**Kick-off memo: tilting cooking kettle with robotic stirrer**

A firm that leases kitchen equipment to works canteens wants an electrically heated kettle that stirs, scrapes and empties itself. Its customers are short of cooks. Units run two shifts, are hosed down daily by changing staff, and go out again after a refit in the firm's depot. We would build 120 a year.

**Cooking**
- Working batch 150 litres; bowl and tilt carry 2,000 N of food.
- From 15 to 95 °C in under an hour. It must also fry at 180 °C.
- Stirring at up to 175°/s with 290 N·m. All heated metal must be scraped.
- A ladle left in the bowl must not damage the stirrer.

**Handling**
- Rim no higher than 1,000 mm.
- The kettle tilts at 4°/s until empty, with its pouring edge never under 300 mm from the floor.
- The stirrer leaves the bowl in 20 s, with up to 10 kg of food clinging to it.
- Whatever scrapes the bowl comes off without tools.

**Site**
- At most 1,800 mm wide, 1,350 deep with the kettle tilting, and 2,300 high with everything raised, under the extraction hood.
- At most 500 kg, for the firm's tail lift.
- Supply 3 x 380 V, 40 A; 22 kW in all. Water G1/2 at 4 bar.
- Steam, fat, salt and detergent all round.
- An emergency stop at the controls and another at the far end. Stirrer and tilt must never be able to meet.

**Money and making**
- Works cost at most USD 20,000.
- We are a stainless catering fabricator with a small machine shop. There is no budget for press tools or castings, and our lathe takes nothing longer than 300 mm.

Please come back with a layout, the drives sized, and an honest list of what falls short.

---

### What the kettle has to survive

Three load cases size the machine.

- **Tilting a full bowl.** Food (2,000 N) and an estimated 1,030 N of kettle hang up to 0.14 and 0.21 m from the tilt axis: about 500 N·m.
- **Lifting dirty tools.** Arm, head, tools and 10 kg of food are some 80 kg at 0.55 m: about 430 N·m with the arm level.
- **Stirring.** 290 N·m at the head, spread over three scrapers or, with a ladle in the way, on one.

The bowl is part of a sphere of radius 500, 440 deep. It holds 215 litres to the brim, and 150 litres stand about 87 mm below it.

### Scrape, lift out, pour: the layout

| Choice | Taken | Weighed | Why it loses |
|---|---|---|---|
| Stirring path | Planetary head, spindle leaning 11.2° | Parallel spindle, same 49 mm offset | A scraper 250 mm out climbs and drops 57 mm each turn; the tools have 30 mm of travel |
| | | Paddle on a central shaft | Always the same circle, so the food turns with it |
| | | Six-axis washdown robot | Would take most of the cost aim |
| Leaving the bowl | Arm swinging up 70° | Vertical mast | The tilting rim reaches 1,460 mm, so the tools must rise 1,000 and the arm's top reaches 2,410 |
| Heat | Induction | Steam jacket | 180 °C needs steam at about 10 bar |

The kettle hangs between two pedestals 1,170 mm apart. The right one carries the arm and the switchgear, the left one the tilt drive and the induction generator.

### One centre for bowl and blades

The leaning spindle's axis passes through the centre of the bowl's sphere, so a blade keeps its distance from the bowl wherever the head stands. The blades reach about 30° from the spindle; with its lean they sweep to 41° from the bottom. The coil covers 8° to 41°. A spot some 45 mm across at the very bottom stays unscraped, and no coil lies under it.

The fixed ring has 80 teeth and the planets 31, so the path repeats only after 31 orbits.

The bowl's dish is magnetic 430 steel up to 51°. There it is butt-welded to a 304 wall, clear of the coil.

### Scrapers that come off for the sink

Each scraper is a sleeve on a solid 28.6 mm stem, with a fork and two PTFE blades. A spring inside presses it on the bowl: 50 mm of compression at 1.37 N/mm gives about 70 N. A push and a quarter turn free it from its bayonet pin.

The PTFE guide bushes have 0.9 mm of play in the sleeve. From 20 to 180 °C they grow about 0.7 mm (33.2 x 160 x 0.00013), so they stay free in hot oil.

### Torque along each axis

| Axis | Needs | Drive gives | Tightest place |
|---|---|---|---|
| Tilt, 95° | 500 N·m | 1,400 rated, 2,100 peak; self-locking worm gearbox 2,500:1 | Keys in the kettle's boss |
| Lift, 70° | 430 N·m | 10 kN x 64 mm = 640 at the top, 670 with the arm level | Hub keys, 333 MPa each at 800 N·m |
| Head | 290 N·m | 4.78 N·m x 87 = 416 before losses, limited to 290 | Spindle rollers, 1,420 MPa; about 1,600 if one scraper jams, 2,000 at a blade's inner end |

**Tilt.** The 60 mm trunnions run in self-aligning flange units, since a welded frame won't hold two bores in line. At peak, one key would press 70 kN / (4 x 62) = 282 MPa into the boss, and 304 yields at 190. Two opposite keys, counted as 1.5, bring it to 188, too close for a guessed share. So the inverter must be set to hold the drive to 1,400 N·m, or 125 MPa; the full bowl needs 500, or 45.

**Lift.** The screw actuator stands inside the column and locks itself. Its crank sits off centre, so in lifting the nearer 6208 bearing takes 7.1 kN, under half its static rating. A jammed scraper is worse: 1,100 N x 1.24 m / 84 mm puts 16 kN on each bearing, close to that rating. Caught at a blade's inner end, it would put on over 40 kN and dent them, so the scraper joint still to be worked out must let go below the bearings' rating. Shaft, crank and hubs are 42CrMo4, because the key pressure would crush 304.

**Head.** A 1.5 kW servo motor lies in the arm's root, not over the head, which saves about 33 N·m of lifting. A 16:1 gearhead, a jaw coupling and a bevel gearbox drive the sun; the planetary stage adds 5.44:1. One planet turns the spindle through two hardened rollers between its jaws. That planet pushes the sun aside, so the sun has its own needle bearing below the teeth. A crossed roller bearing carries the head. A box tube across the arm's spine plates resists twist; its stiffness is to be tested.

### Materials and processes at 120 a year

With no press tools, every shape has to come from sheet, tube or bar.

| Pieces | Material | Process | What it asks of the shape |
|---|---|---|---|
| Rails, posts | 304 square tube | Sawn, drilled, welded | Square ends |
| Covers, lids, panels | 304, 1.52 mm | Laser-cut; covers and lids folded | Inside radius 2, notches at bends |
| Bowl dish and wall | 430 and 304, 3.04 mm | Spun | Round, one thickness |
| Rim, hoop, casing | 304 | Rolled | Constant section |
| Trunnions, bosses | 304 | Turned; seats milled or broached | Trunnion 277 long, for the 300 mm lathe |
| Pivot shaft, crank, hubs | 42CrMo4 | Turned or milled | Through keyways in crank and hubs |
| Sun, planets | 16MnCr5 | Hobbed, case-hardened | Run-out for the hob |
| Ring gear | 420 | Turned, broached | Bore wider than the tooth roots |
| Carrier; spindle | 304; 420 | Turned, milled; turned, ground | Bearing seats open to the tool |
| Stems, spider arms | Duplex steel 1.4462 | Sawn, drilled, welded | Mitred ends |
| Sleeves; forks | 304 | Sawn; laser-cut and folded | Mitred ends |
| Blades, guide bushes | PTFE | Milled, turned | Simple replaceable blocks |
| Coil former, ribs | Phenolic laminate | Cut from sheet | Flat, tenoned |

The mass limit favours thin skins on a tube frame. The pedestals' skins weigh about 36 kg; at 4 mm, to stand without a frame, they would weigh some 94.

**Bought:** motors, gearboxes, actuator, bearings, seals, generator, litz coil, fans, valves, switchgear and touchscreen.

### Cables, water and interlocks

The coil's leads pass through the left trunnion's 31.75 mm bore and the sensor wires through the right one, so they only twist when the kettle tilts. The arm's cables climb the column and swing through a tall window in the arm's bulkhead. Links between the pedestals run inside the base rails. All water joints hang outside the pedestal.

The safety relay frees the stirrer only with the arm down, the tilt only with the arm up and the head parked, and the lift only with the kettle level. Its switches for these four places are fail-safe and on only there. The level switch lets go at about 5° of tilt. By then the bowl's centre, 230 mm from the tilt axis, has moved 230 x 0.087 = 20 mm, and the scrapers have 25 mm of travel left. The controller also wants the spout parked. The stops open both inverters' safe torque off.

### Building and refitting it

1. Weld the frame and the column; bore the column's bearing seats in line.
2. Fit the switchgear tray, then actuator, crank, column and pivot shaft.
3. Close the coil into the kettle, hang the kettle on its trunnions, then fit the gearmotor.
4. Build the head into the arm, mount the arm, then drop in its drive from above.
5. Fit tools, plumbing, covers and pan rest.

In the depot the arm's top comes off and the stirrer drive lifts out. Two screws free each blade, and a hatch opens the column.

### Check against the brief

| Target | Verdict |
|---|---|
| 150 litres, 2,000 N | Met: 215 litres to the brim; 2,000 N load the bowl's wall with 0.2 MPa; tilt has 2.8 times the estimated torque |
| 95 °C in an hour | To be tested: 150 x 4.19 x 80 / 20 kW = 42 min before losses |
| Frying at 180 °C | To be tested |
| 175°/s, 290 N·m | Met: 886 W from a 1.5 kW motor, good for 3,000 x 6 / 87 = 207°/s |
| Heated metal scraped | Met by geometry over the coil, which ends at 41° like the blades' sweep; to be tested with sticky food. Not shown just beyond, where heat spreads: to be measured, and the coil made narrower if food burns on |
| Ladle in the bowl | **Missed** for one that falls in at full speed: caught at the slow inner end of a blade, a scraper takes 290 / 0.095 = 3,050 N, which bends any steel stem we could weld. A scraper joint that gives way first has to be worked out, then tested with a ladle dropped in at full speed. To be tested for one left in before the start: each run begins with a slow search at 80 N·m, or 840 N at that inner end, which puts 840 x 596 / 2,290 = 219 MPa on the stem. A scraper caught in its middle at full torque takes 290 / 0.263 = 1,100 N at 596 mm: 286 MPa. 304 yields at 190 and would keep a set, so stems and spider arms are of duplex steel 1.4462, which holds over 300 MPa even at 180 °C, and the inverter limits the head to 290 N·m |
| Rim under 1,000 | Met: 900 |
| Tilt 4°/s, pouring edge over 300 | Met: 1,750 x 6 / 2,500 = 4.2°/s; 340 at full tilt |
| Out in 20 s with 10 kg | Met: 70° at 5°/s takes 14 s, after up to 3 s to park the head |
| Scrapers off without tools | Met, but the spring may come away inside the sleeve: its push fit in the PTFE bush slackens with heat, so it needs a surer hold |
| 1,800 x 1,350 x 2,300 | Met: 1,629 over the stop button, about 1,215 swept, about 2,070. With the spout swung right out the width would be 1,900, so claws on its swivel let it turn only inward, by 90° |
| 500 kg | Met on estimates of 392 to 424; to be weighed |
| 380 V, 40 A, 22 kW | 40 A met, with little to spare: 32 A for the coil, 3.5 for the stirrer and about 1 for the controls make some 37 A. 22 kW not shown: 20 for the coil, 0.89 at the head and up to 0.48 from the 24 V supply make 21.4 before losses. These have to be added, and the generator turned down if the sum is over |
| Water G1/2, 4 bar | Connection met; flow to be tested |
| Hosing and steam | **Missed** for a direct jet: the pedestals' filter louvres are IP54, splash only. All four need hose-proof hoods rated IP56; these throttle the air, so cooling has to be tested with them. The upper left one has only 53 mm between panel and water valve; if no hood is that flat, the water fittings must stand further out. The kettle's two fans, over open slots, are sealed to IP68 like the arm's. The arm's slots are open too, so its motor must be ordered jet-proof. Steam to be tested, as are salt, fat and detergent on the 430 dish, its weld and the seals |
| Two emergency stops | Met in layout; to be tested on each unit |
| Stirrer and tilt never meet | Met in layout; to be tested on each unit. A faulty controller could tilt the kettle into a head that isn't parked, or lower the arm on a tilted kettle. So the safety relay itself checks both, by fail-safe switches, and blocks the lift while the kettle is tilted |
| USD 20,000 | Not costed: quotes and shop hours must be added up before release. Served by the single-purpose arm, the two-metal spun bowl and the absence of press tools |
| 300 mm lathe | Met: trunnion 277 |
| Two shifts | Life not shown: for rollers and jaws at 1,420 MPa, blades and seals it has to be worked out, then proved by a long run |

One more weak spot: past about 81° of tilt the pouring edge moves behind the pedestals' front, ending 100 mm behind it. A pan for the last solids has to be held over the front rail. A removable rest, folded from 3 mm sheet, snaps over that rail and carries it, so that nobody's hands are under hot food. Wide tongues keep it from tipping, and two slim ones spring under the rail and let go at a firm pull. The pan goes in before the kettle tilts and must stay under 190 mm from the floor, because the casing's lower edge swings past at 204. A GN 1/1 pan 65 mm deep reaches 119 + 65 = 184.

The model below has no louvre hoods, no scraper joint that gives way to a ladle and no surer hold for the spring. We can't release it until all three are in.

design.py (build123d, millimetres) builds the pieces and their assembly, and ends with product, the parts list, where each made piece names the folder of its shop programs. Its other words: bodies: what moves as one, the first standing still; joins: how the copies of a body hold; joints: a tree, each at 0 in the pose drawn; stops: copies that meet at the end of a range; loops: pins that close a linkage; couples: gears, screws, belts and cables; followers: pushed along until they touch; springs: their two ends; cables: drawn only; order: each copy with the way it comes from, and how far; show: about six seconds of the product at work; planet: wheels on a carrier; carries: the load of its use; yearly: how many are made in a year; spec: the ratings, loads, sizes and flows of such a product; drives: what moves each axis; tools: tool points with their payload; unit: two parts of one bought reducer or screw. Part 1 of 5:

FILE: design.py
"""Induction kettle with a lifting planetary stirrer: tilt, lift, head, spindle and a swing spout."""

from functools import cache
from math import acos, asin, atan2, cos, degrees, hypot, isclose, pi, radians, sin, sqrt, tan

from build123d import *


# ---------------------------------------------------------------- stock and standards
SKIN, WEB_T, SHEET, STRIP_T, PLATE, LUG_T, THICK, SHELF_T, PAD_T = 1.52, 1.9, 3.04, 4.76, 6.35, 7.94, 9.53, 12.7, 19.05
BEND_R = 2  # inside radius of the skins
BEND_RELIEF = 0.5  # a notch in a skin ends so far past the bend
EDGE, LEAD = -0.5, -1  # chamfers: a broken edge, a lead-in
PITCH = {3: 0.5, 4: 0.7, 5: 0.8, 6: 1, 8: 1.25, 10: 1.5, 12: 1.75, 16: 2}
CLEAR = {3: 3.2, 4: 4.5, 5: 5.5, 6: 6.6, 8: 9, 10: 11, 12: 13, 16: 17.5}
SINK = {5: 11.4}  # countersink for ISO 10642
WASHER = (17, 30, 3)  # ISO 7089 M16
E_CLIP = {8: (16, 1), 9: (18.5, 1.1)}  # DIN 6799, by the groove: outside, thickness
CLINCH = {5: (6.4, 8.7, 2), 6: (8.7, 11, 4)}  # self-clinching nuts: shank, body, height
RIVET_NUT, EARTH_D, EARTH_L = (5, 7, 12), 5, 12
G_HALF, G_PITCH = 20.96, 1.814  # pipe thread G1/2, ISO 228
SWITCH_D, SWITCH_PITCH, SWITCH_L = 12, 1, 50  # proximity switch M12 x 1, IEC 60947-5-2
PRESS, PIN_PRESS, BALL_PRESS = 0.04, 0.02, 0.01  # interference: cups and planet pins; dowels; ball bearings and cones
PIN_SLIP = 0.03  # play of a pin that goes into its reamed hole by hand
SLOT_PLAY, SLOT_FLOAT = 0.05, 1  # the second dowel of a pair lies in a slot: its play across, and its room each way along
DRESS, DRESS_FROM = 0.2, 8  # the cut edges of the outer sheets are broken by so much, and in holes from this size
END_THREAD = 16  # depth of the M8 threads in shaft ends
SIDES = (-1, 1)

# ---------------------------------------------------------------- pedestals
HALF_WIDTH, PED_W, FRONT, REAR, UNDER, TOP = 800, 215, -325, 275, 65, 905
PED_IN, PED_X, PED_Y = HALF_WIDTH - PED_W, HALF_WIDTH - PED_W / 2, (FRONT + REAR) / 2
RIDGE_Y, NOSE_Y, NOSE_Z, EAVE_Z = -130, -364, 847, 822
HEM_Z, TAB_Z, TAB_W, COVER_HEM = 872, 776, 120, 38
X0, X1, Y0, Y1 = PED_IN + SKIN, HALF_WIDTH - SKIN, FRONT + SKIN, REAR - SKIN  # the frame, inside the skins
RAIL, RAIL_WALL, POST, POST_WALL, TUBE_R = 50.8, 2, 38.1, 2.5, 4
RAIL_TOP, FRONT_TOP, DECK_Z = UNDER + RAIL, EAVE_Z - BEND_R, TOP - SKIN - THICK
RAIL_L, SIDE_RAIL_L, TIE_L = 2 * X1 - 6, Y1 - Y0 - 2 * RAIL, X1 - X0 - 2 * POST
RAIL_Y, POST_X = (Y0 + RAIL / 2, Y1 - RAIL / 2), (X0 + POST / 2, X1 - POST / 2)
BAY = (Y0 + POST, Y1 - POST)  # between front and rear posts
CABLE_WAY = 38  # grommeted holes in rails, column and arm
FOOT_X, FOOT_Y, FOOT_D, BUSH_HOLE, BUSH_FLANGE = X0 + RAIL / 2, 215, 76, 25, 5
HAUNCH, GUSSET_EYE = 78, 27
PAN_REST = (300, 318, 15)  # for a GN 1/1 pan 65 deep, which the tilting casing clears by 20
REST_TONGUES = ((-95, 60, 35), (0, 10, 54), (95, 60, 35))  # place, width and drop of each pair; the slim pair springs
PANEL_Z, LID_SCREW_Z, FRONT_SCREW_Z = (160, 500, 840), 884, 788
KEYPAD, KEYPAD_Z, BADGE, BADGE_T, BADGE_Z = (176, 135, 3), 688, (118, 36), 2, 755
SCREEN, SCREEN_GLASS, SCREEN_BODY, SCREEN_HOLES, SCREEN_AT = (196, 172, 7), (154, 92), (150, 120, 20), (176, 140), 108
SLOPE = degrees(atan2(TOP - NOSE_Z, RIDGE_Y - NOSE_Y))
LID = [(REAR + SKIN, HEM_Z), (REAR + SKIN, TOP, BEND_R), (RIDGE_Y, TOP, BEND_R), (NOSE_Y, NOSE_Z, BEND_R),
       (NOSE_Y, EAVE_Z, BEND_R), (Y0, EAVE_Z, BEND_R), (Y0, TAB_Z)]
GASKET_T, GASKET_GAP, LID_SEAL_W = 2, 1.6, 4.5  # silicone under the column and under the lids' edges, squeezed by a fifth
WALL_LOW, WALL_MID, WALL_STEP, BRACE_Z = 500, 575, -30, 450  # lower edges of the bearing plates, front braces

# ---------------------------------------------------------------- kettle
RIM_Z, RIM_R, RIM_TUBE, RIM_WALL, CASING_R, CASING_Z = 900, 550, 25.4, 1.5, 535, 375
BOWL_R, BOWL_DEPTH, BOWL_LIP, BOWL_FLANGE = 500, 440, 12, 545
BOWL_SEAM = 51  # degrees from the bottom: the magnetic dish is butt-welded to the wall above the coil and the seam ground flush
BOWL_Z = RIM_Z - BOWL_DEPTH
SPHERE_Z = BOWL_Z + BOWL_R
CASING_TOP, CASING_IN = RIM_Z - SHEET - RIM_TUBE, CASING_R - SKIN
VENT_D, VENT_PITCH, VENT_ROWS = 11, 8, ((479, 10), (537, 10), (795, 8))  # height, and vents to each side of the middle
HOOP_Z, PAD_ARC, PAD_WINDOW = 610, 20, 125
STUD_R, STUDS, STUD_FROM, STUD_L, NUT_H, TAB_TOP, TAB_IN = 470, 6, 45, 65, 8.4, 445, 450
BOTTOM_Z, FORMER_Z, FORMER_T, FORMER_R, RIBS, RIB_TENONS, TENON_L = 392, 411, 10, 490, 12, (150, 320), 40
RIB_PLAY = 0.9  # takes up the scatter of the laminate's thickness; the tenons are bedded in filled epoxy
MAT_T, LITZ_T, TURNS, COIL_ARC, MAT_ARC = 10, 10, 24, (8, 41), (7, 43)  # only what the blades sweep is heated
MAT_R = BOWL_R + SHEET
COIL_R = MAT_R + MAT_T + LITZ_T
FERRITE, FERRITE_AT = (100, 25, 8), (18, 33)
PROBE_AT, PROBE, PROBE_D, PROBE_SCREWS, PROBE_DROP = (36, 25, 15), (32, 16, 20), 8, 22, 13  # degrees from the bottom: all three touch heated metal
GUARD_R, GUARD_T, UPPER_GUARD, LOWER_GUARD = 505, 0.91, (134, 172), (168, 155)  # arc and height of the splash guards behind the vents
FAN, FAN_T, FAN_HOLES, FAN_R, FAN_FROM = 120, 38, 105, 330, 15

# ---------------------------------------------------------------- tilt, all inside the pedestals
TILT_Y, TILT_Z, TILT_RANGE = -130, 770, 95
TRUNNION_D, TRUNNION_BORE, TRUNNION_X, TRUNNION_L = 60, 31.75, 495, 277
BOSS_D, BOSS_X, BOSS_L, BOSS_SCREW = 100, 490, 88, 65
TILT_KEY, TILT_KEY_AT = (18, 11, 80), (43, 228)  # DIN 6885
TILT_KEY_TURNS = (0, 180)  # two opposite keys share the torque, in the boss and in the gearbox
UNIT, UNIT_BOLTS, UNIT_FLANGE, UNIT_X, SEAL_D = 175, 143, 20, X0 + PLATE + PAD_T, 80  # flange unit UCF212
REDUCER_X, REDUCER_L, REDUCER_R, REDUCER_HUB, WORM_DROP, QUADRANT = 681, 84, 110, 85, 100, (92, 165, 290)  # the gearbox hangs on the left trunnion
TORQUE_ARM, TORQUE_ARM_T, TORQUE_ARM_AT, CIRCLIP = 170, 30, 4, (57, 70, 2)  # circlip DIN 471: groove, outside, thickness
SHELF_Z, SHELF_OUT, SHELF_REAR, SHELF_WEBS, STAY = TILT_Z - TORQUE_ARM - 35, 795, -60, (-225, -70), (220, 80)
CAM_X, CAM_T, CAM_R, BRACKET_R, BRACKET_FOOT, BRACKET_SCREWS, BRACKET_SET = 692, 19, 85, 110, 42, (30, 24), 3  # slots set each switch by 2 degrees either way
CAM_STOPS = (180, 90)  # the switches for tilted and level, from straight up
CAM_ARC = (90 + CAM_STOPS[0] - TILT_RANGE, 100 + CAM_STOPS[0])  # its first edge leaves the level switch at 5 degrees of tilt, and the other one at full tilt

# ---------------------------------------------------------------- column and lift
PIVOT_Z, RAISED = 1300, 55
LIFT_RANGE = 70  # so high, the parked tools clear the tilting kettle by 100 however the spindle stands
ARM_R, ARM_HALF, ROOT_L, FORE_TOP, FORE_UNDER, HEAD_UNDER, SKIRT_AT = 107.5, 95, 375, 80, -72, -115, 600
REACH = PED_X
COLUMN_R, COLUMN_HALF, COLUMN_H = 104.5, 85.4, PIVOT_Z - TOP - GASKET_GAP
COLUMN_IN = COLUMN_HALF - PLATE
FOOT_BAR, COLUMN_BOLTS, COLUMN_DOWEL, COLLAR = (190, 25.4, 19.05), (-70, 0, 70), 35, (50.8, 3, 15)
FOOT_BAR_Y = COLUMN_IN - FOOT_BAR[1] / 2
PIVOT_D, PIVOT_BEARING, PIVOT_AT, PIVOT_KEY, CRANK_KEY = 40, (40, 80, 18), 33, (12, 8, 32), (12, 8, 56)
HOUSING_PILOT, HUB_D, HUB_PCD, HUB_SCREWS, HUB_T, SERVICE_D, SERVICE_PCD = 92, 54, 92, 8, 6, 80, 96
CAP_D, CAP_H, CAP_THREAD, CAP_PITCH = 125, 16, 112, 1.5
CRANK, CRANK_HUB, CRANK_HALF, CRANK_T, EYE_R, CLEVIS_PIN = 80, 70, 28, 20, 17, 12
JACK_Y, JACK_FOOT, JACK_EYE = CRANK_HALF - CRANK_T / 2, (-55, 940 - PIVOT_Z), 30
CRANK_AT = RAISED - LIFT_RANGE / 2  # the crank is level at half lift
JACK_HEAD = (-CRANK * cos(radians(CRANK_AT)), CRANK * sin(radians(CRANK_AT)))
LIFT_SWITCH_R, LIFT_SWITCH_AT, MARK_W, MARK_ARC = 85, (60, 60 - LIFT_RANGE), 18, 10
ARM_WAY_AT, ARM_WAY_Y, DECK_WAY = LIFT_RANGE / 2, -57, (60, -25)  # the cables leave the column along the arm at half lift
HEEL, HEEL_R, STOP_BAR, STOP_AT = 90, 14, (38.1, 31.75), (65, CRANK_T / 2 - CRANK_HALF, -75)  # the down stop, inside the column
HATCH, HATCH_WAY, HATCH_Z, HATCH_SCREWS = (150, 316), (112, 290), -227, [(a, b) for a in (-67, 67) for b in (-135, 0, 135)]
SPINE_OUT = ARM_HALF - SKIN
SPINE_IN, SPINE_R, SPINE_END = SPINE_OUT - PLATE, 100, 655
TORSION_TUBE, TORSION_WALL, TORSION_R, TORSION_VENT, TORSION_AT = (101.6, 50.8), 3, 6, 4, (352, 0, -69.5)  # across the spine, under the motor
BULKHEAD_U, BULKHEAD_WAY, ARM_CABLES = 146, (60, 44, 186), ((7, 10), (-4, 5), (-11.5, 4))  # cables: place in the grommet, diameter
BAR_W, FORE_BAR_U, BELLY_SCREWS, SEAM = 32, 560, 120, 0.4  # the seams of top and belly are sealed with silicone
TOP_TAB, TOP_SCREWS, TOP_SCREW_Y = (24, 18), ((80, ARM_R), (360, ARM_R), (640, FORE_TOP)), 83
ARM_VENT, ARM_VENTS, ARM_VENT_PITCH, ARM_VENT_U, ARM_FAN = (72, 7), 7, 11, 250, (92, 25, 82.5)  # in the rear side, by the motor
TOP_STEP, BELLY_STEP, WRAP_BACK, BELLY_FROM, BELLY_TO = 38, 44, 22, 132, 660  # the belly leaves a finger's room at the column

# ---------------------------------------------------------------- stirrer drive and head, heights from the arm's axis
BED_TOP, BED_FROM, DRIVE_Z, MOTOR_U, MOTOR_SIDE, GEARHEAD_U, MOTOR_PLUG = -17, 420, 28, 230, 100, (415, 550), (345, 62)
BED_Z = BED_TOP - THICK
MOTOR_FEET, BEVEL_FEET, FOOT_T, BED_BORE, PARK_SWITCH = ((440, 530), 124), (64, 108), 12, 48, (-58, 36)
DRIVE_D, DRIVE_KEY, SUN_KEY, COUPLING_L, BEVEL, BEVEL_H, BEVEL_SHAFT = 22, (6, 6, 28), (6, 6, 56), 90, 90, 83, 30
COUPLING_U = (GEARHEAD_U[1] + REACH - BEVEL / 2 - COUPLING_L) / 2
GEAR_M, SUN_TEETH, PLANET_TEETH, RING_TEETH, GEAR_FACE, BACKLASH = 2, 18, 31, 80, 26, 0.15
ORBIT, GEAR_Z = GEAR_M * (SUN_TEETH + PLANET_TEETH) / 2, -77.5
HEAD_D, RING_BORE, RING_Z, RING_PCD, RING_SCREWS, DRUM_Z = 186, 166, -88, 176, 8, -123  # the drum is sealed to shell and belly with silicone
ROLLER, ROLLER_PCD, ROLLER_Z = (55, 120, 15), (65, 105), BED_Z - 17  # crossed roller bearing RU85
CARRIER_D, CARRIER_TOP, CARRIER_FLOOR, CARRIER_Z, CARRIER_SCREWS, CARRIER_DOWEL = 150, GEAR_Z + GEAR_FACE + 0.5, GEAR_Z - 1.5, -126, (45, 90, 135, 225, 270, 315), 66
NEEDLE, HEAD_SEAL, PLANET_PIN_SEAT, PLANET_PIN_GRIP = (30, 37, 22), (150, 170, 15), 28, 6.5
SUN_NEEDLE = (20, 26, 16)  # HK2016 in the carrier's floor, for the sun's journal
JAW_D, JAW_L, JAW_BORE, JAW_WAY, JAW_FLOOR = 56, 26.5, 32, 18.5, -107.5  # under each planet, for the spindle's rollers
PIN_D, PIN_L, DRIVE_ROLLER, SPINDLE_NECK = 10, 54, (18, 11), 26
HEAD_TURN, PARK, SPINDLE_LEAN, SPHERE_V = 45, 490, 11.2, SPHERE_Z - PIVOT_Z  # parked, the tools stand clear of the tilting kettle
# Along the spindle, from the centre of the bowl's sphere
DRIVE_PIN_S, HUB_S, SPIDER_S, COLLAR_S, NOSE_S, LOWER_S, UPPER_S = ORBIT / sin(radians(SPINDLE_LEAN)), 113, 133, 160, 163, 172, 212
LOWER_TAPER, UPPER_TAPER, SPINDLE_SEAL, SPINDLE_NUT = (35, 62, 18), (28, 52, 16), (42, 62, 7), (28, 42, 7)  # 32007 X and 320/28 X back to back; lock nut AN/28, JIS B 1554
SPINDLE_D, SPIDER_KEY, NOSE_D, NOSE_AT = 32, (10, 8, 40), 78, 34.5

# ---------------------------------------------------------------- tools
SPIDER_HUB, SPIDER_R, SPIDER_SEAT, SPIDER_TURN, SPIDER_ARMS, FORK_TWISTS = 62, 91, 25, -42, (0, 110, 265), (45, 70, 135)
CONE, FORK_AT, STEM_D, STEM_L, SLEEVE_D, SLEEVE_WALL, SLEEVE_AT = 26, 425, 28.575, 420, 38.1, 2, 137
ROD_RUN = (FORK_AT * sin(radians(CONE)) - SPIDER_R, FORK_AT * cos(radians(CONE)) + SPIDER_S)
PRESSED = 5  # the bowl pushes the scrapers back by so much: 70 N on each pair of blades
ROD_L, ROD_LEAN = hypot(*ROD_RUN) + PRESSED, degrees(atan2(*ROD_RUN))
KNEE, TOE = (90 - ROD_LEAN) / 2, CONE - ROD_LEAN  # mitres at the stem's top and the sleeve's end
LOCK_AT, LOCK_D, GIVE, BAYONET = 175, 12, 30, 90  # a scraper comes off when it is pushed right in and given a quarter turn
GUIDE, GUIDE_AT = (28.6, 33.2, 50), (LOCK_AT, STEM_L - 17)  # two PTFE bushes on each stem, with room to swell in hot oil: bore, outside, length
SPRING_L, SPRING_FREE, SPRING_D, SPRING_WIRE, SPRING_COILS = 90, 135, 28.65, 2.5, 16  # its end coil is a push fit in the lower bush
FORK_WEB, FORK_WING, FORK_H, FORK_BEND = 19, 78, 40, 45
FORK_T, FORK_R, CLAMP_T = LUG_T, 8, STRIP_T
BLADE_L, BLADE_H, BLADE_R, BLADE_BEVEL, BLADE_HOLES, BLADE_HOLE_R, BLADE_AT = 84, 60, 499.7, 5.5, 34, 452, 49

# ---------------------------------------------------------------- water
TAP_X, TAP_Y, PIPE_D, PIPE_WALL, PIPE_R = -648, 345, 19.05, 3, 38
SWIVEL_Z, SWIVEL_D, SWIVEL_L, SPIGOT_D, SPIGOT_IN, SPIGOT_L, PIPE_SOCKET = 925, 38, 90, 22, 50, 68, 12
O_RING_AT, KEEPER_AT, WATER_WAY = (8, 15), 30, 10
SPOUT_RANGE, CLAW_D, CLAW_H = 90, 35, 8  # claws on swivel and spigot keep the spout from turning outward
SPIGOT_Z = SWIVEL_Z + SWIVEL_L - SPIGOT_IN
SPOUT_Z, SPOUT_RISE, SPOUT_RUN, SPOUT_SLOPE, SPOUT_TIP, SPOUT_DROP = SPIGOT_Z + SPIGOT_L - PIPE_SOCKET, 172, 400, 8, 80, 58
RISER_Z, VALVE_L, SOCKET_DROP, TAP_SCREW_Z, TAP_FLANGES = 735, 65, 30, (785, PANEL_Z[2]), (762, 862)  # all water joints hang outside the pedestal
VALVE_Z = RISER_Z - SOCKET_DROP
SPOUT_SWITCH, SPOUT_SWITCH_AT, SPOUT_SWITCH_TURN, TAP_WAY = (8, 35), 42, 135, (-20, 520)  # M8 x 1, behind the swivel; the way of the tap's cables

# ---------------------------------------------------------------- electrics
GENERATOR, GENERATOR_FEET, GENERATOR_LIFT, DUCT_L = (190, 420, 165), (90, 450), 25, 49
TRAY, TRAY_T, TRAY_Z, TRAY_SCREWS = (500, 480), STRIP_T, 370, [(a, b) for a in (-230, 230) for b in (-220, 225)]
DIN_L, DIN_AT, DIN_SCREWS = 480, -130, (-190, 190)  # 35 mm rail, EN 60715
DIN_GEAR = {"Terminal block": (150, 60, 60, 55), "Leakage breaker": (82, 72, 90, 75), "Contactor": (16, 56, 122, 120),
            "Power supply": (-50, 65, 125, 127), "Safety relay": (-108, 45, 99, 115), "Circuit breaker": (-160, 54, 90, 75),
            "Lift contactor": (-212, 45, 70, 90)}  # place, width, height, depth
INVERTER, INVERTER_AT, FILTER, FILTER_AT = (72, 150, 140), ((100, 70), (10, 70)), (80, 200, 65), (190, 70)
BOARD, BOARD_HOLES, BOARD_AT, STANDOFF_H = (190, 120, 1.6), [(a, b) for a in (-90, -30, 30, 90) for b in (-55, 55)], (-135, 30), 12
PLUG_ROW, PLUG_PITCH, WIDE_PLUGS, WIDER, TERMINALS = 41, 9, ("inverters", "generator"), 6, {"supply": (50, -52), "actuator": (-50, -52)}
PLUG_NAMES = ("touch panel", "keypad", "inverters", "generator", "park", "arm up", "arm down", "kettle tilted", "kettle level", "flow", "spout",
              "valve", "coil fans", "right fan", "left fan", "arm fan", "cut-outs", "probes")
PLUG_ROOM = [PLUG_PITCH + WIDER * (name in WIDE_PLUGS) for name in PLUG_NAMES]  # the two wide plugs are 11.1 thick
PLUGS = {name: (sum(PLUG_ROOM[:k]) + (PLUG_ROOM[k] - sum(PLUG_ROOM)) / 2, PLUG_ROW) for k, name in enumerate(PLUG_NAMES)} | TERMINALS
FAN_Z, GRILLE_Z, LOUVRE, GLAND_Z, ISOLATOR_Z = {-1: 245, 1: 680}, {-1: 660, 1: 215}, (132, 20, 2), 350, 500
SIDE_BUTTON, INNER_BUTTON = (-258, 730), (-255, 640)  # the stops: on the left pedestal's outer side, and on the right one's inner side by the screen
MAINS_D, TRAY_EARTH, FLOOR_EARTH, PANEL_EARTH, TAB_EARTH = 22, (210, -190), (0, 225), (45, 420), (32, 0)
FEED_D = 16  # cable 4 x 10 mm2, from the main switch to the generator
BUTTON_HOLE = 22.5  # for 22 mm devices, IEC 60947-5-1


# ================================================================ helpers
def at(origin, z_dir=(0, 0, 1), x_dir=None):
    return Plane(origin=origin, x_dir=x_dir, z_dir=z_dir).location


def polar(r, angle, z=0):
    return (r * cos(radians(angle)), r * sin(radians(angle)), z)


def grid(a, b):
    """The corners of a rectangle a x b about the origin."""
    return [(i * a / 2, j * b / 2) for i in SIDES for j in SIDES]


def bolt_circle(pcd, count, start=0, z=0):
    return [polar(pcd / 2, start + 360 * k / count, z) for k in range(count)]


def route(points, sizes, close=False):
    """A wire through corners; a size above zero rounds its corner, one below chamfers it."""
    points, runs = [Vector(p) for p in points], []
    for k, (p, size) in enumerate(zip(points, sizes)):
        if not size:
            runs.append([p])
            continue
        a, b = (points[k - 1] - p).normalized(), (points[(k + 1) % len(points)] - p).normalized()
        half = radians(a.get_angle(b)) / 2
        runs.append([p - a * size, p - b * size] if size < 0 else
                    [p + a * size / tan(half), p + (a + b).normalized() * size * (1 / sin(half) - 1), p + b * size / tan(half)])
    edges = []
    for run, following in zip(runs, runs[1:] + [runs[0] if close else runs[-1][-1:]]):
        if len(run) > 1:
            edges.append(Edge.make_line(*run) if len(run) == 2 else Edge.make_three_point_arc(*run))
        if (following[0] - run[-1]).length > 1e-6:
            edges.append(Edge.make_line(run[-1], following[0]))
    return Wire(edges)


def outline(corners):
    """A sketch through corners (x, y) or (x, y, size)."""
    face = Face(route([c[:2] for c in corners], [c[2] if len(c) > 2 else 0 for c in corners], close=True))
    return face if face.normal_at().Z > 0 else -face


def section(profile):
    """The half section of a turned piece, from corners (diameter, z) or (diameter, z, size)."""
    return Plane.XZ * outline([(c[0] / 2, *c[1:]) for c in profile])


def inset(corners, t):
    """The corners of an open line, moved to its left by t."""
    points = [Vector(c[:2]) for c in corners]
    normals = [Vector(0, 0, 1).cross(b - a).normalized() for a, b in zip(points, points[1:])]
    moved = [p + (m + n) * (t / (1 + m.dot(n))) for p, m, n in zip(points, normals[:1] + normals, normals + normals[-1:])]
    return [(p.X, p.Y) for p in moved]


def band(corners, t):
    """Bent sheet seen edge on: the metal lies left of the corners (x, y, inside radius)."""
    near, far = [corners[0]], []
    for a, c, b, other in zip(corners, corners[1:], corners[2:], inset(corners, t)[1:]):
        left = (c[0] - a[0]) * (b[1] - c[1]) > (c[1] - a[1]) * (b[0] - c[0])
        near.append((*c[:2], c[2] + t * left))
        far.append((*other, c[2] + t * (not left)))
    ends = inset(corners, t)
    return outline(near + [corners[-1], ends[-1]] + far[::-1] + [ends[0]])


def oblong(a, b, r=0):
    return outline([(-a / 2, -b / 2, r), (a / 2, -b / 2, r), (a / 2, b / 2, r), (-a / 2, b / 2, r)])


def disc(d, bore=0):
    return Face(Wire.make_circle(d / 2), [Wire.make_circle(bore / 2)] if bore else [])


def sector(r, start, end):
    first, middle, last = (polar(r, a) for a in (start, (start + end) / 2, end))
    return Face(Wire([Edge.make_line((0, 0), first), Edge.make_three_point_arc(first, middle, last), Edge.make_line(last, (0, 0))]))


def groove(d, root, z, width):
    return [(d, z - width / 2), (root, z - width / 2), (root, z + width / 2), (d, z + width / 2)]


def square_tube(size, wall):
    return Face(oblong(size, size, TUBE_R).outer_wire(), [oblong(size - 2 * wall, size - 2 * wall, TUBE_R - wall).outer_wire()])


def hexagon(flats):
    return outline([polar(flats / sqrt(3), 60 * k)[:2] for k in range(6)])


def drilled_depth(d, depth):
    """How deep the tap drill goes under a blind thread."""
    return depth + 3 * PITCH[d]


def blind(d, depth, tapped=False):
    """The room of a blind hole whose mouth is the origin; a tapped one has its drilled run-out."""
    core, deep = (d - PITCH[d], drilled_depth(d, depth)) if tapped else (d, depth)
    step = [(d, -depth), (core, -depth)] if tapped else []
    return Solid.revolve(section([(0, 0), (d, 0), *step, (core, -deep), (0, -deep - 0.3 * core)]), 360, Axis.Z)


def key_seat(key, shaft_d, z):
    """The room for a parallel key on the +x side of a shaft along Z, sunk as deep as DIN 6885 says."""
    width, height, length = key
    floor = Plane((shaft_d / 2 - key_depth(key), 0, z), (0, 0, 1), (1, 0, 0))
    return Solid.extrude(floor * oblong(length, width, width / 2), (height + 5, 0, 0))


def key_depth(key):
    return {6: 3.5, 10: 5, 12: 5, 18: 7}[key[0]]


def keyway_reach(key, bore):
    """From a hub's axis to the roof of its keyway."""
    return bore / 2 + key[1] - key_depth(key) + 0.3


def keyway(key, bore):
    return Pos(keyway_reach(key, bore) / 2, 0) * oblong(keyway_reach(key, bore), key[0])


def tooth_flank(module, teeth, tip, root, thinner):
    """Radii and half angles along an involute flank of 20 degrees, from root to tip."""
    pitch = module * teeth / 2
    base = pitch * cos(radians(20))
    involute = lambda r: tan(acos(min(base / r, 1))) - acos(min(base / r, 1))
    half = (pi * module / 2 - thinner) / (2 * pitch) + involute(pitch)
    start = max(base, root)
    radii = [root] * (root < base - 0.05) + [start + (tip - start) * (k / 5) ** 1.5 for k in range(6)]
    return [(r, degrees(half - involute(r))) for r in radii]


def gear_corners(module, teeth, inner=False):
    """The corners of a gear with a tooth on +x; inner: of the hole in a ring gear."""
    pitch = module * teeth / 2
    flank = (tooth_flank(module, teeth, pitch + 1.25 * module, pitch - 0.9 * module, -BACKLASH) if inner else
             tooth_flank(module, teeth, pitch + module, pitch - 1.25 * module, BACKLASH))
    flank = flank[::2] + flank[-1:] * (len(flank) % 2 == 0)
    tooth = [(r, -a) for r, a in flank] + flank[::-1]
    return [polar(r, 360 * k / teeth + a)[:2] for k in range(teeth) for r, a in tooth]


def arc_band(inner, outer, arc):
    """Part of a spherical shell in section, between two angles from straight down."""
    spot = lambda r, a: polar(r, a - 90)
    middle = sum(arc) / 2
    return Plane.XZ * Face(Wire([
        Edge.make_three_point_arc(*(spot(inner, a) for a in (arc[0], middle, arc[1]))), Edge.make_line(spot(inner, arc[1]), spot(outer, arc[1])),
        Edge.make_three_point_arc(*(spot(outer, a) for a in (arc[1], middle, arc[0]))), Edge.make_line(spot(outer, arc[0]), spot(inner, arc[0]))]))


def dowel_seats(d, pitch):
    """For two dowels on the X axis: a hole at +x locates, and a slot at -x only keeps the piece from turning."""
    with BuildSketch() as seats:
        with Locations((pitch / 2, 0)):
            Circle((d + PIN_SLIP) / 2)
        with Locations((-pitch / 2, 0)):
            SlotCenterToCenter(2 * SLOT_FLOAT, d + SLOT_PLAY)
    return seats.sketch


def cut_edges(sheet, t=SKIN):
    """The outline of a sheet and the rims of its openings, on both faces; small screw holes are left out."""
    normals = {}
    for face in sheet.faces():
        for wire in (face.outer_wire(), *(rim for rim in face.inner_wires() if rim.length > pi * DRESS_FROM)):
            for edge in wire.edges():
                normals.setdefault(edge, []).append(face.normal_at(edge @ 0.5))
    across = lambda edge: edge.geom_type == GeomType.LINE and edge.length < 1.2 * t
    return [edge for edge, sides in normals.items() if sides[0].get_angle(sides[-1]) > 30 and not across(edge)]


def grille(rows=7):
    """Air slots, too narrow for a finger, over a 120 mm fan."""
    with BuildSketch() as slots:
        for k in range(rows):
            offset = 14 * (k - (rows - 1) / 2)
            with Locations((0, offset)):
                SlotOverall(2 * round(sqrt(56 ** 2 - offset ** 2)), 7)
    return slots.sketch


# ================================================================ base and pedestals
def make_base_rail():
    with BuildPart() as rail:
        extrude(square_tube(RAIL, RAIL_WALL), RAIL_L / 2, both=True)
        chamfer(rail.faces().filter_by(Axis.Z).edges(), DRESS)
        with Locations(*(at((RAIL / 2, 0, s * PED_X), (1, 0, 0)) for s in SIDES)):
            Hole(CABLE_WAY / 2, 2 * RAIL_WALL)
    return rail.part


def make_side_rail():
    with BuildPart() as rail:
        extrude(square_tube(RAIL, RAIL_WALL), SIDE_RAIL_L / 2, both=True)
        chamfer(rail.faces().filter_by(Axis.Z).edges(), DRESS)
        with Locations(*(at((-RAIL / 2, 0, s * FOOT_Y), (-1, 0, 0)) for s in SIDES)):
            Hole(BUSH_HOLE / 2, 2 * RAIL_WALL)
    return rail.part


FOOT_BUSH = [(16, -BUSH_FLANGE), (37, -BUSH_FLANGE, EDGE), (37, 0), (BUSH_HOLE - 0.2, 0), (BUSH_HOLE - 0.2, 20, LEAD), (16, 20)]


def make_foot_bush():
    with BuildPart() as bush:
        revolve(section(FOOT_BUSH), Axis.Z)
    return bush.part


def make_front_post():
    with BuildPart() as post:
        extrude(square_tube(POST, POST_WALL), FRONT_TOP - RAIL_TOP)
    return post.part


def make_rear_post():
    with BuildPart() as post:
        extrude(square_tube(POST, POST_WALL), DECK_Z - RAIL_TOP)
        with Locations(*(at((0, POST / 2, z - RAIL_TOP), (0, 1, 0)) for z in (*PANEL_Z, TAP_SCREW_Z[0], LID_SCREW_Z))):
            Hole(RIVET_NUT[1] / 2, 2 * POST_WALL)
    return post.part


def make_cross_tube():
    with BuildPart() as tube:
        extrude(square_tube(POST, POST_WALL), TIE_L / 2, both=True)
    return tube.part


def make_tie_bar():
    with BuildPart() as bar:
        extrude(oblong(TIE_L, 38), PLATE)
        Hole(5 / 2)
    return bar.part


def make_floor():
    with BuildPart() as floor:
        with BuildSketch():
            Rectangle(PED_W - 14, SIDE_RAIL_L)
            with GridLocations(0, 40, 1, 10):
                SlotOverall(96, 8, mode=Mode.SUBTRACT)
        extrude(amount=SHEET)
        chamfer(cut_edges(floor.part, SHEET), DRESS)
        with Locations(*grid(*GENERATOR_FEET)):
            Hole(CLINCH[6][0] / 2)
        with Locations(FLOOR_EARTH):
            Hole(EARTH_D / 2)
    return floor.part


def under_slope(y):
    """The height of the frame's top edge under the lid's slope."""
    return DECK_Z - (RIDGE_Y - y) * tan(radians(SLOPE))


def bracket_place(angle):
    """A tilt switch's bracket on the bearing plate, seen along +x about the trunnion."""
    return Rot(0, 0, 90 + angle) * Pos(BRACKET_R, 0, 0)


def make_bearing_plate():
    with BuildPart() as plate:
        with BuildSketch():
            add(outline([(BAY[0], WALL_LOW), (WALL_STEP, WALL_LOW, 10), (WALL_STEP, WALL_MID, 10), (BAY[1], WALL_MID),
                         (BAY[1], DECK_Z), (RIDGE_Y, DECK_Z), (BAY[0], under_slope(BAY[0]))]))
            with Locations((125, 740)):
                RectangleRounded(130, 210, 25, mode=Mode.SUBTRACT)
            with Locations(INNER_BUTTON):
                RectangleRounded(36, 46, 5, mode=Mode.SUBTRACT)
            with Locations((TILT_Y, TILT_Z)):
                Circle(TRUNNION_D / 2 + 6, mode=Mode.SUBTRACT)
                with Locations(*(bracket_place(a) * Pos(BRACKET_SCREWS[0], s * BRACKET_SCREWS[1] / 2) for a in CAM_STOPS for s in SIDES)):
                    Circle(5 / 2, mode=Mode.SUBTRACT)
            with Locations(*((PED_Y + a, TRAY_Z + b) for a, b in TRAY_SCREWS if b > 0)):
                Circle(5 / 2, mode=Mode.SUBTRACT)
        extrude(amount=PLATE)
    return plate.part


def make_bearing_pad():
    with BuildPart() as pad:
        extrude(oblong(UNIT + 5, UNIT + 5, 6), PAD_T)
        with Locations((0, 0, PAD_T)):
            CounterSinkHole(SEAL_D / 2, SEAL_D / 2 - LEAD, counter_sink_angle=90)  # the seal stops on the bearing plate
        with Locations(*grid(UNIT_BOLTS, UNIT_BOLTS)):
            Hole(16 / 2)
    return pad.part


def make_tray_bar():
    with BuildPart() as bar:
        extrude(oblong(BAY[1] - BAY[0], 38), PLATE)
        with Locations(*((a, 0) for a, b in TRAY_SCREWS if b < 0)):
            Hole(5 / 2)
    return bar.part


def make_shelf():
    inner = -X0 - PLATE
    with BuildPart() as shelf:
        extrude(outline([(-SHELF_OUT, BAY[0]), (inner, BAY[0]), (inner, SHELF_REAR), (-SHELF_OUT, SHELF_REAR, 5)]), SHELF_T)
    return shelf.part


def make_torque_lug():
    """Stands on the shelf; the tilt gearbox's torque arm is screwed to it."""
    height = TILT_Z - TORQUE_ARM - SHELF_Z
    with BuildPart() as lug:
        extrude(outline([(-60, -height), (60, -height), (28, 24, 15), (-28, 24, 15)]), PAD_T)
        Hole(16 / 2)
    return lug.part


def make_shelf_stay():
    """Carries the shelf's outer edge to the front post."""
    length, drop = STAY
    with BuildPart() as stay:
        extrude(outline([(0, 0), (0, -drop), (20, -drop), (length, -20), (length, 0)]), PLATE)
    return stay.part


def make_shelf_web():
    reach, drop = SHELF_OUT - X0 - PLATE - 10, SHELF_Z - SHELF_T - WALL_LOW - 5
    with BuildPart() as web:
        extrude(outline([(0, 0), (-reach, 0), (-reach, -12), (-12, -drop), (0, -drop)]), PLATE)
    return web.part


COLUMN_DOWELS = [(s * COLUMN_DOWEL, s * FOOT_BAR_Y) for s in SIDES]


def make_deck():
    """About the column's middle, with holes for its screws, dowels and cables."""
    with BuildPart() as deck:
        with BuildSketch():
            add(Pos(0, (RIDGE_Y + 5 + Y1) / 2) * oblong(PED_W - 2 * LID_SEAL_W, Y1 - RIDGE_Y - 5))
            with Locations(*((x, s * FOOT_BAR_Y) for x in COLUMN_BOLTS for s in SIDES)):
                Circle(CLEAR[10] / 2, mode=Mode.SUBTRACT)
            with Locations(*COLUMN_DOWELS):
                Circle((8 - PIN_PRESS) / 2, mode=Mode.SUBTRACT)
            with Locations(DECK_WAY):
                Circle(22, mode=Mode.SUBTRACT)
            with Locations((0, 170)):
                RectangleRounded(130, 100, 20, mode=Mode.SUBTRACT)
        extrude(amount=THICK)
    return deck.part


def make_deck_collar():
    """Welded all round the cables' hole, so that nothing runs down it."""
    with BuildPart() as collar:
        extrude(disc(COLLAR[0], COLLAR[0] - 2 * COLLAR[1]), COLLAR[2])
    return collar.part


LID_WAY = (FOOT_BAR[0] + 2, 2 * COLUMN_IN + 2)


def make_column_gasket():
    with BuildPart() as gasket:
        extrude(oblong(2 * COLUMN_R + 4, 2 * COLUMN_HALF + 4, 2), GASKET_T)
        extrude(oblong(*LID_WAY, 1), GASKET_T, mode=Mode.SUBTRACT)
    return gasket.part


def make_deck_beam():
    with BuildPart() as beam:
        extrude(outline([(BAY[0], FRONT_TOP - 40), (-230, FRONT_TOP - 40, 20), (-190, FRONT_TOP, 20), (BAY[1], FRONT_TOP),
                         (BAY[1], DECK_Z), (RIDGE_Y, DECK_Z), (BAY[0], under_slope(BAY[0]))]), PLATE)
    return beam.part


def make_lug():
    height = PIVOT_Z + JACK_FOOT[1] - TOP + SKIN
    with BuildPart() as lug:
        extrude(outline([(-30, -height), (30, -height), (16, 16, 10), (-16, 16, 10)]), LUG_T)
        Hole(CLEVIS_PIN / 2 + 0.15)
    return lug.part


def skin_top(rear, root):
    """The top of a side skin, under the lid's seal, from its rear edge round the nose and back to root."""
    _, _, ridge, nose, eave, _, _ = inset(LID, SKIN + 0.2)
    drop = GASKET_GAP - 0.2
    return [(rear, ridge[1] - drop), (ridge[0], ridge[1] - drop), (nose[0], nose[1] - drop, 2.5), (*eave, 2.5), (root, eave[1])]


def inner_skin(side):
    with BuildPart() as skin:
        extrude(outline([(Y0, RAIL_TOP), (Y1, RAIL_TOP), *skin_top(Y1, Y0)]), SKIN)
        with Locations((TILT_Y, TILT_Z)):
            Hole(TRUNNION_D / 2 + 6)
        if side > 0:
            with Locations(INNER_BUTTON):
                Hole(BUTTON_HOLE / 2)
        chamfer(cut_edges(skin.part), DRESS)
    return skin.part


def make_inner_skin():
    return inner_skin(-1)


def make_right_inner_skin():
    return inner_skin(1)


def make_gusset():
    with BuildPart() as gusset:
        extrude(outline([(GUSSET_EYE, 0), (HAUNCH, 0), (0, HAUNCH), (0, GUSSET_EYE)]), STRIP_T)
    return gusset.part


def make_haunch():
    with BuildPart() as haunch:
        extrude(oblong(HAUNCH * sqrt(2), Y1 - Y0), WEB_T)
        chamfer(cut_edges(haunch.part, WEB_T), DRESS)
    return haunch.part


def make_pan_rest():
    """It snaps over the front rail and carries a pan for the last solids. Its tongues are cut from the same sheet and folded down."""
    width, depth, lip = PAN_REST
    face, bend = RAIL / 2 + 0.3, 3
    with BuildPart() as rest:
        extrude(Plane.YZ * band([(-depth / 2, lip), (-depth / 2, 0, 4), (depth / 2, 0, 4), (depth / 2, lip)], SHEET), width / 2, both=True)
        chamfer(cut_edges(rest.part, SHEET), DRESS)
        for x, wide, drop in REST_TONGUES:
            with Locations(*((x, s * (face - bend + (drop + 5) / 2), 0) for s in SIDES)):
                Box(wide + 2, drop + 5, 3 * SHEET, mode=Mode.SUBTRACT)
            extrude(Plane.YZ.offset(x - wide / 2) * band([(-face, -drop), (-face, 0, bend), (face, 0, bend), (face, -drop)], SHEET), wide)
        for s in SIDES:  # a ridge of weld, ground to a hook, catches under the rail's rounded edge
            hook = [(s * (face + 1), 1.3 - RAIL), (s * (RAIL / 2 - 0.5), 1.3 - RAIL), (s * (face + 1), -RAIL - 2.2)]
            extrude(Plane.YZ.offset(-REST_TONGUES[1][1] / 2) * outline(hook), REST_TONGUES[1][1])
    return rest.part


def pedestal_cover(side):
    """Front, outer side and rear hem in one sheet; the origin is on the floor under the pedestal's middle plane."""
    half, outer = PED_W / 2, BEND_R + SKIN + BEND_RELIEF
    plan = [(-half, FRONT), (half, FRONT, BEND_R), (half, REAR + SKIN, BEND_R), (half - COVER_HEM, REAR + SKIN)]
    front, rear = FRONT + outer, REAR + SKIN - outer
    with BuildPart() as cover:
        extrude(Pos(0, 0, UNDER) * band(plan, SKIN), HEM_Z - 1 - UNDER)
        extrude(Pos(0, FRONT, FRONT_TOP) * oblong(2 * PED_W, -2 * FRONT), 100, mode=Mode.SUBTRACT)
        extrude(Plane.YZ.offset(half - SKIN) * outline([(front, FRONT_TOP), (rear, FRONT_TOP), *skin_top(rear, front)]), SKIN)
        with Locations(at((0, FRONT, FRONT_SCREW_Z), (0, -1, 0)), *(at((POST_X[1] - PED_X, REAR, z), (0, 1, 0)) for z in PANEL_Z)):
            Hole(CLEAR[5] / 2, 2 * SKIN)
        if side < 0:
            extrude(Plane.XZ.offset(-FRONT) * Pos(0, KEYPAD_Z) * oblong(40, 16, 4), -SKIN, mode=Mode.SUBTRACT)
            with Locations(at((half, *SIDE_BUTTON), (1, 0, 0))):
                Hole(BUTTON_HOLE / 2, 2 * SKIN)
            mirror(about=Plane.YZ, mode=Mode.REPLACE)
        chamfer(cut_edges(cover.part), DRESS)
    return cover.part


def make_left_cover():
    return pedestal_cover(-1)


def make_right_cover():
    return pedestal_cover(1)


def rear_panel(side):
    """In the flat: x across from the pedestal's middle, y the height above the floor."""
    with BuildPart() as panel:
        with BuildSketch():
            with Locations((-2.5 * side, (UNDER + TOP - 4) / 2)):
                Rectangle(PED_W - 5, TOP - 4 - UNDER)
            with Locations(*((side * (x - PED_X), z) for x in POST_X for z in (*PANEL_Z, LID_SCREW_Z))):
                Circle(CLEAR[5] / 2, mode=Mode.SUBTRACT)
            with Locations((0, FAN_Z[side]), (0, GRILLE_Z[side])):
                Circle((FAN - 5) / 2, mode=Mode.SUBTRACT)
                with GridLocations(FAN_HOLES, FAN_HOLES, 2, 2):
                    Circle(CLEAR[4] / 2, mode=Mode.SUBTRACT)
            ports = ([(*TAP_WAY, CABLE_WAY), (PED_X - POST_X[0], TAP_SCREW_Z[0], CLEAR[5])] if side < 0 else
                     [(0, GLAND_Z, 40.5), (0, ISOLATOR_Z, BUTTON_HOLE), (*PANEL_EARTH, EARTH_D)])
            for x, z, d in ports:
                with Locations((x, z)):
                    Circle(d / 2, mode=Mode.SUBTRACT)
        extrude(amount=SKIN)
        chamfer(cut_edges(panel.part), DRESS)
    return panel.part


def make_left_rear_panel():
    return rear_panel(-1)


def make_right_rear_panel():
    return rear_panel(1)


ON_SLOPE = Pos(0, RIDGE_Y, TOP) * Rot(SLOPE, 0, 0) * Pos(0, -SCREEN_AT, 0)


def lid(side):
    with BuildPart() as top:
        extrude(Plane.YZ * band(LID, SKIN), PED_W / 2, both=True)
        with Locations(*((s * (TAB_W / 2 + 50), Y0 - BEND_R - BEND_RELIEF + 10, EAVE_Z - 40) for s in SIDES)):
            Box(100, 20, 90, mode=Mode.SUBTRACT)
        with Locations(*((s * PED_W / 2, FRONT, EAVE_Z) for s in SIDES)):
            Box(2 * SKIN + 1, 100, 2 * (SKIN + BEND_R + BEND_RELIEF), mode=Mode.SUBTRACT)
        with Locations(at((0, Y0, FRONT_SCREW_Z), (0, -1, 0)), *(at((x - PED_X, REAR, LID_SCREW_Z), (0, 1, 0)) for x in POST_X)):
            Hole(CLEAR[5] / 2, 2 * SKIN)
        if side > 0:
            extrude(Pos(0, 0, TOP) * oblong(*LID_WAY, 1), -SKIN, mode=Mode.SUBTRACT)
            extrude(ON_SLOPE * oblong(SCREEN_BODY[0] + 2, SCREEN_BODY[1] + 2, 2), -SKIN, mode=Mode.SUBTRACT)
            with Locations(*(ON_SLOPE * Pos(*p) for p in grid(*SCREEN_HOLES))):
                Hole(CLEAR[4] / 2, 2 * SKIN)
        chamfer(cut_edges(top.part), DRESS)
    return top.part


def make_left_lid():
    return lid(-1)


def make_right_lid():
    return lid(1)


def make_badge():
    with BuildPart() as badge:
        extrude(oblong(*BADGE, 3), BADGE_T)
    return badge.part


# ================================================================ kettle
def on_sphere(t, angle):
    """A point of the bowl's section, t under the cooking side, at an angle from the bottom."""
    return Vector(polar(BOWL_R + t, angle - 90)) + Vector(0, BOWL_R)


def dish_face(t):
    """A face of the bowl's dish, t under the cooking side, from the axis to the seam."""
    return [Edge.make_three_point_arc(*(on_sphere(t, a) for a in (0, BOWL_SEAM / 2, BOWL_SEAM)))]


def wall_face(t):
    """And of its wall: sphere, lip and flange. Its lower edge is level, which leaves a V for the weld on the outside."""
    seam = degrees(acos(BOWL_R * cos(radians(BOWL_SEAM)) / (BOWL_R + t)))
    lip_angle = degrees(acos((BOWL_R - BOWL_DEPTH + BOWL_LIP) / (BOWL_R + BOWL_LIP)))
    on_lip = lambda a: on_sphere(BOWL_LIP, lip_angle) + Vector(polar(BOWL_LIP - t, a))
    return [Edge.make_three_point_arc(*(on_sphere(t, a) for a in (seam, (seam + lip_angle) / 2, lip_angle))),
            Edge.make_three_point_arc(on_lip(90 + lip_angle), on_lip(135), on_lip(90)),
            Edge.make_line(on_lip(90), (BOWL_FLANGE, BOWL_DEPTH - t))]


def spun(face):
    """The section of a spun shell between two of its faces."""
    inside, outside = face(0), face(SHEET)
    return Plane.XZ * Face(Wire([*inside, *outside, Edge.make_line(inside[0] @ 0, outside[0] @ 0), Edge.make_line(inside[-1] @ 1, outside[-1] @ 1)]))


def make_bowl_dish():
    with BuildPart() as dish:
        revolve(spun(dish_face), Axis.Z)
    return dish.part


def make_bowl_wall():
    with BuildPart() as wall:
        revolve(spun(wall_face), Axis.Z)
        chamfer(wall.edges().filter_by(GeomType.CIRCLE).filter_by(lambda edge: abs(edge.radius - BOWL_FLANGE) < DRESS), DRESS)
    return wall.part


def make_rim():
    with BuildPart() as rim:
        revolve(Plane.XZ * Pos(RIM_R - RIM_TUBE / 2, 0) * square_tube(RIM_TUBE, RIM_WALL), Axis.Z)
    return rim.part


PAD_SPAN = (asin((BOSS_D / 2 - TILT_Y) / (CASING_IN - THICK)), asin((-BOSS_D / 2 - TILT_Y) / CASING_IN))
PAD_AT = degrees(sum(PAD_SPAN)) / 2  # in front of the X axis


def casing_half(front):
    """Half the casing, about +x, standing on its lower edge."""
    height = CASING_TOP - CASING_Z
    radial = lambda angle, z: at(polar(CASING_R, angle, z - CASING_Z), polar(1, angle))
    with BuildPart() as casing:
        revolve(Rot(0, 0, -90) * section([(2 * CASING_IN, 0), (2 * CASING_R, 0), (2 * CASING_R, height), (2 * CASING_IN, height)]), Axis.Z, 180)
        with Locations(*(radial(k * VENT_PITCH, z) for z, n in VENT_ROWS for k in range(-n, n + 1))):
            Hole(VENT_D / 2, 10)
        chamfer(cut_edges(casing.part), DRESS)
        if front:
            with Locations(*(radial(s * (90 - PAD_AT), TILT_Z) for s in SIDES)):
                Hole(PAD_WINDOW / 2, 10)
            fillet(casing.edges(Select.LAST).filter_by(GeomType.BSPLINE), DRESS)
    return casing.part


def make_front_casing():
    return casing_half(True)


def make_rear_casing():
    return casing_half(False)


def make_hoop():
    with BuildPart() as hoop:
        revolve(Plane.XZ * Pos(CASING_IN - POST / 2, POST / 2) * square_tube(POST, POST_WALL), Axis.Z)
    return hoop.part


def guard(arc, height):
    """About +x. What comes in by the vents runs down it and out by the bottom cover's edge, 150 clear of the coil."""
    inner = GUARD_R - GUARD_T
    with BuildPart() as sheet:
        revolve(Rot(0, 0, -arc / 2) * section([(2 * inner, 0), (2 * GUARD_R, 0), (2 * GUARD_R, height), (2 * inner, height)]), Axis.Z, arc)
    return sheet.part


def make_upper_guard():
    return guard(*UPPER_GUARD)


def make_lower_guard():
    return guard(*LOWER_GUARD)

def make_trunnion_pad():
    """Rolled to the casing; the boss passes through it at a slant, so its hole is oval."""
    low, high, inner = HOOP_Z + POST - TILT_Z, CASING_TOP - TILT_Z, CASING_IN - THICK
    spread = tan((PAD_SPAN[0] - PAD_SPAN[1]) / 2)
    with BuildPart() as pad:
        revolve(Rot(0, 0, -PAD_ARC / 2) * section([(2 * inner, low), (2 * CASING_IN, low), (2 * CASING_IN, high), (2 * inner, high)]), Axis.Z, PAD_ARC)
        for r in (inner - 10, CASING_IN + 5):
            with BuildSketch(Plane.YZ.offset(r)):
                Ellipse(r * spread + 0.4, BOSS_D / 2 + 0.4)
        loft(mode=Mode.SUBTRACT)
    return pad.part


BOSS = [(TRUNNION_D, 0, EDGE), (BOSS_D, 0, LEAD), (BOSS_D, BOSS_L, -2), (TRUNNION_D, BOSS_L, LEAD)]


def make_trunnion_boss():
    with BuildPart() as boss:
        revolve(section(BOSS), Axis.Z)
        for turn in TILT_KEY_TURNS:
            extrude(Rot(0, 0, turn) * keyway(TILT_KEY, TRUNNION_D), BOSS_L, mode=Mode.SUBTRACT)
        with Locations(at((BOSS_D / 2, 0, BOSS_SCREW), (1, 0, 0))):
            Hole(10 / 2, BOSS_D / 4)
    return boss.part


def make_stud_tab():
    with BuildPart() as tab:
        with BuildSketch():
            add(Pos(TAB_IN - STUD_R + 50, 0) * oblong(100, 60, 15))
            with Locations((-STUD_R, 0)):
                Circle(CASING_IN, mode=Mode.INTERSECT)
            Circle(10 / 2, mode=Mode.SUBTRACT)
            with Locations(TAB_EARTH):
                Circle(EARTH_D / 2, mode=Mode.SUBTRACT)
        extrude(amount=STRIP_T)
    return tab.part


def make_coil_former():
    with BuildPart() as former:
        with BuildSketch():
            Circle(FORMER_R)
            with PolarLocations(STUD_R, STUDS, STUD_FROM):
                Circle(CLEAR[10] / 2, mode=Mode.SUBTRACT)
            with PolarLocations(FAN_R, STUDS, FAN_FROM):
                RectangleRounded(FAN + 4, FAN + 4, 4, mode=Mode.SUBTRACT)
            for r in RIB_TENONS:
                with PolarLocations(r, RIBS):
                    Rectangle(TENON_L + 0.2, FORMER_T + RIB_PLAY, mode=Mode.SUBTRACT)
        extrude(amount=FORMER_T)
    return former.part


def coil_rib(probes):
    """x is the radius, y the height above the former."""
    inner, outer = (COIL_R * sin(radians(a)) for a in COIL_ARC)
    centre = SPHERE_Z - FORMER_Z - FORMER_T
    with BuildPart() as rib:
        with BuildSketch():
            Polygon((inner, 0), (outer + 8, 0), (outer + 8, centre - COIL_R * cos(radians(COIL_ARC[1]))), (inner, centre / 2))
            with Locations((0, centre)):
                Circle(COIL_R + 0.05, mode=Mode.SUBTRACT)
            with Locations(*((r, -FORMER_T / 2) for r in RIB_TENONS)):
                Rectangle(TENON_L, FORMER_T)
            with Locations((outer - 35, 42)):
                Circle(22, mode=Mode.SUBTRACT)
            for angle in probes:
                with Locations(*(Pos(0, centre) * Rot(0, 0, angle) * Pos(s * PROBE_SCREWS / 2, -COIL_R - PROBE_DROP) for s in SIDES)):
                    Circle(4 / 2, mode=Mode.SUBTRACT)
        extrude(amount=FORMER_T)
    return rib.part


def make_coil_rib():
    return coil_rib(())


def make_probe_rib():
    return coil_rib(PROBE_AT)


def make_bottom_cover():
    with BuildPart() as cover:
        with BuildSketch():
            Circle(CASING_IN - 2)
            with PolarLocations(STUD_R, STUDS, STUD_FROM):
                Circle(CLEAR[10] / 2, mode=Mode.SUBTRACT)
            with PolarLocations(FAN_R, 2, FAN_FROM):
                add(grille(), mode=Mode.SUBTRACT)
                with GridLocations(FAN_HOLES, FAN_HOLES, 2, 2):
                    Circle(CLEAR[4] / 2, mode=Mode.SUBTRACT)
        extrude(amount=SKIN)
        chamfer(cut_edges(cover.part), DRESS)
    return cover.part


# ================================================================ tilt drive
CIRCLIP_AT, TRUNNION_SEAT = REDUCER_X + REDUCER_L - TRUNNION_X + 0.1, TRUNNION_D - 0.08
TRUNNION = [(TRUNNION_BORE, 0, LEAD), (TRUNNION_SEAT, 0, LEAD), *groove(TRUNNION_SEAT, CIRCLIP[0], CIRCLIP_AT + CIRCLIP[2] / 2, CIRCLIP[2] + 0.15),
            (TRUNNION_SEAT, TRUNNION_L, LEAD), (TRUNNION_BORE, TRUNNION_L, LEAD)]
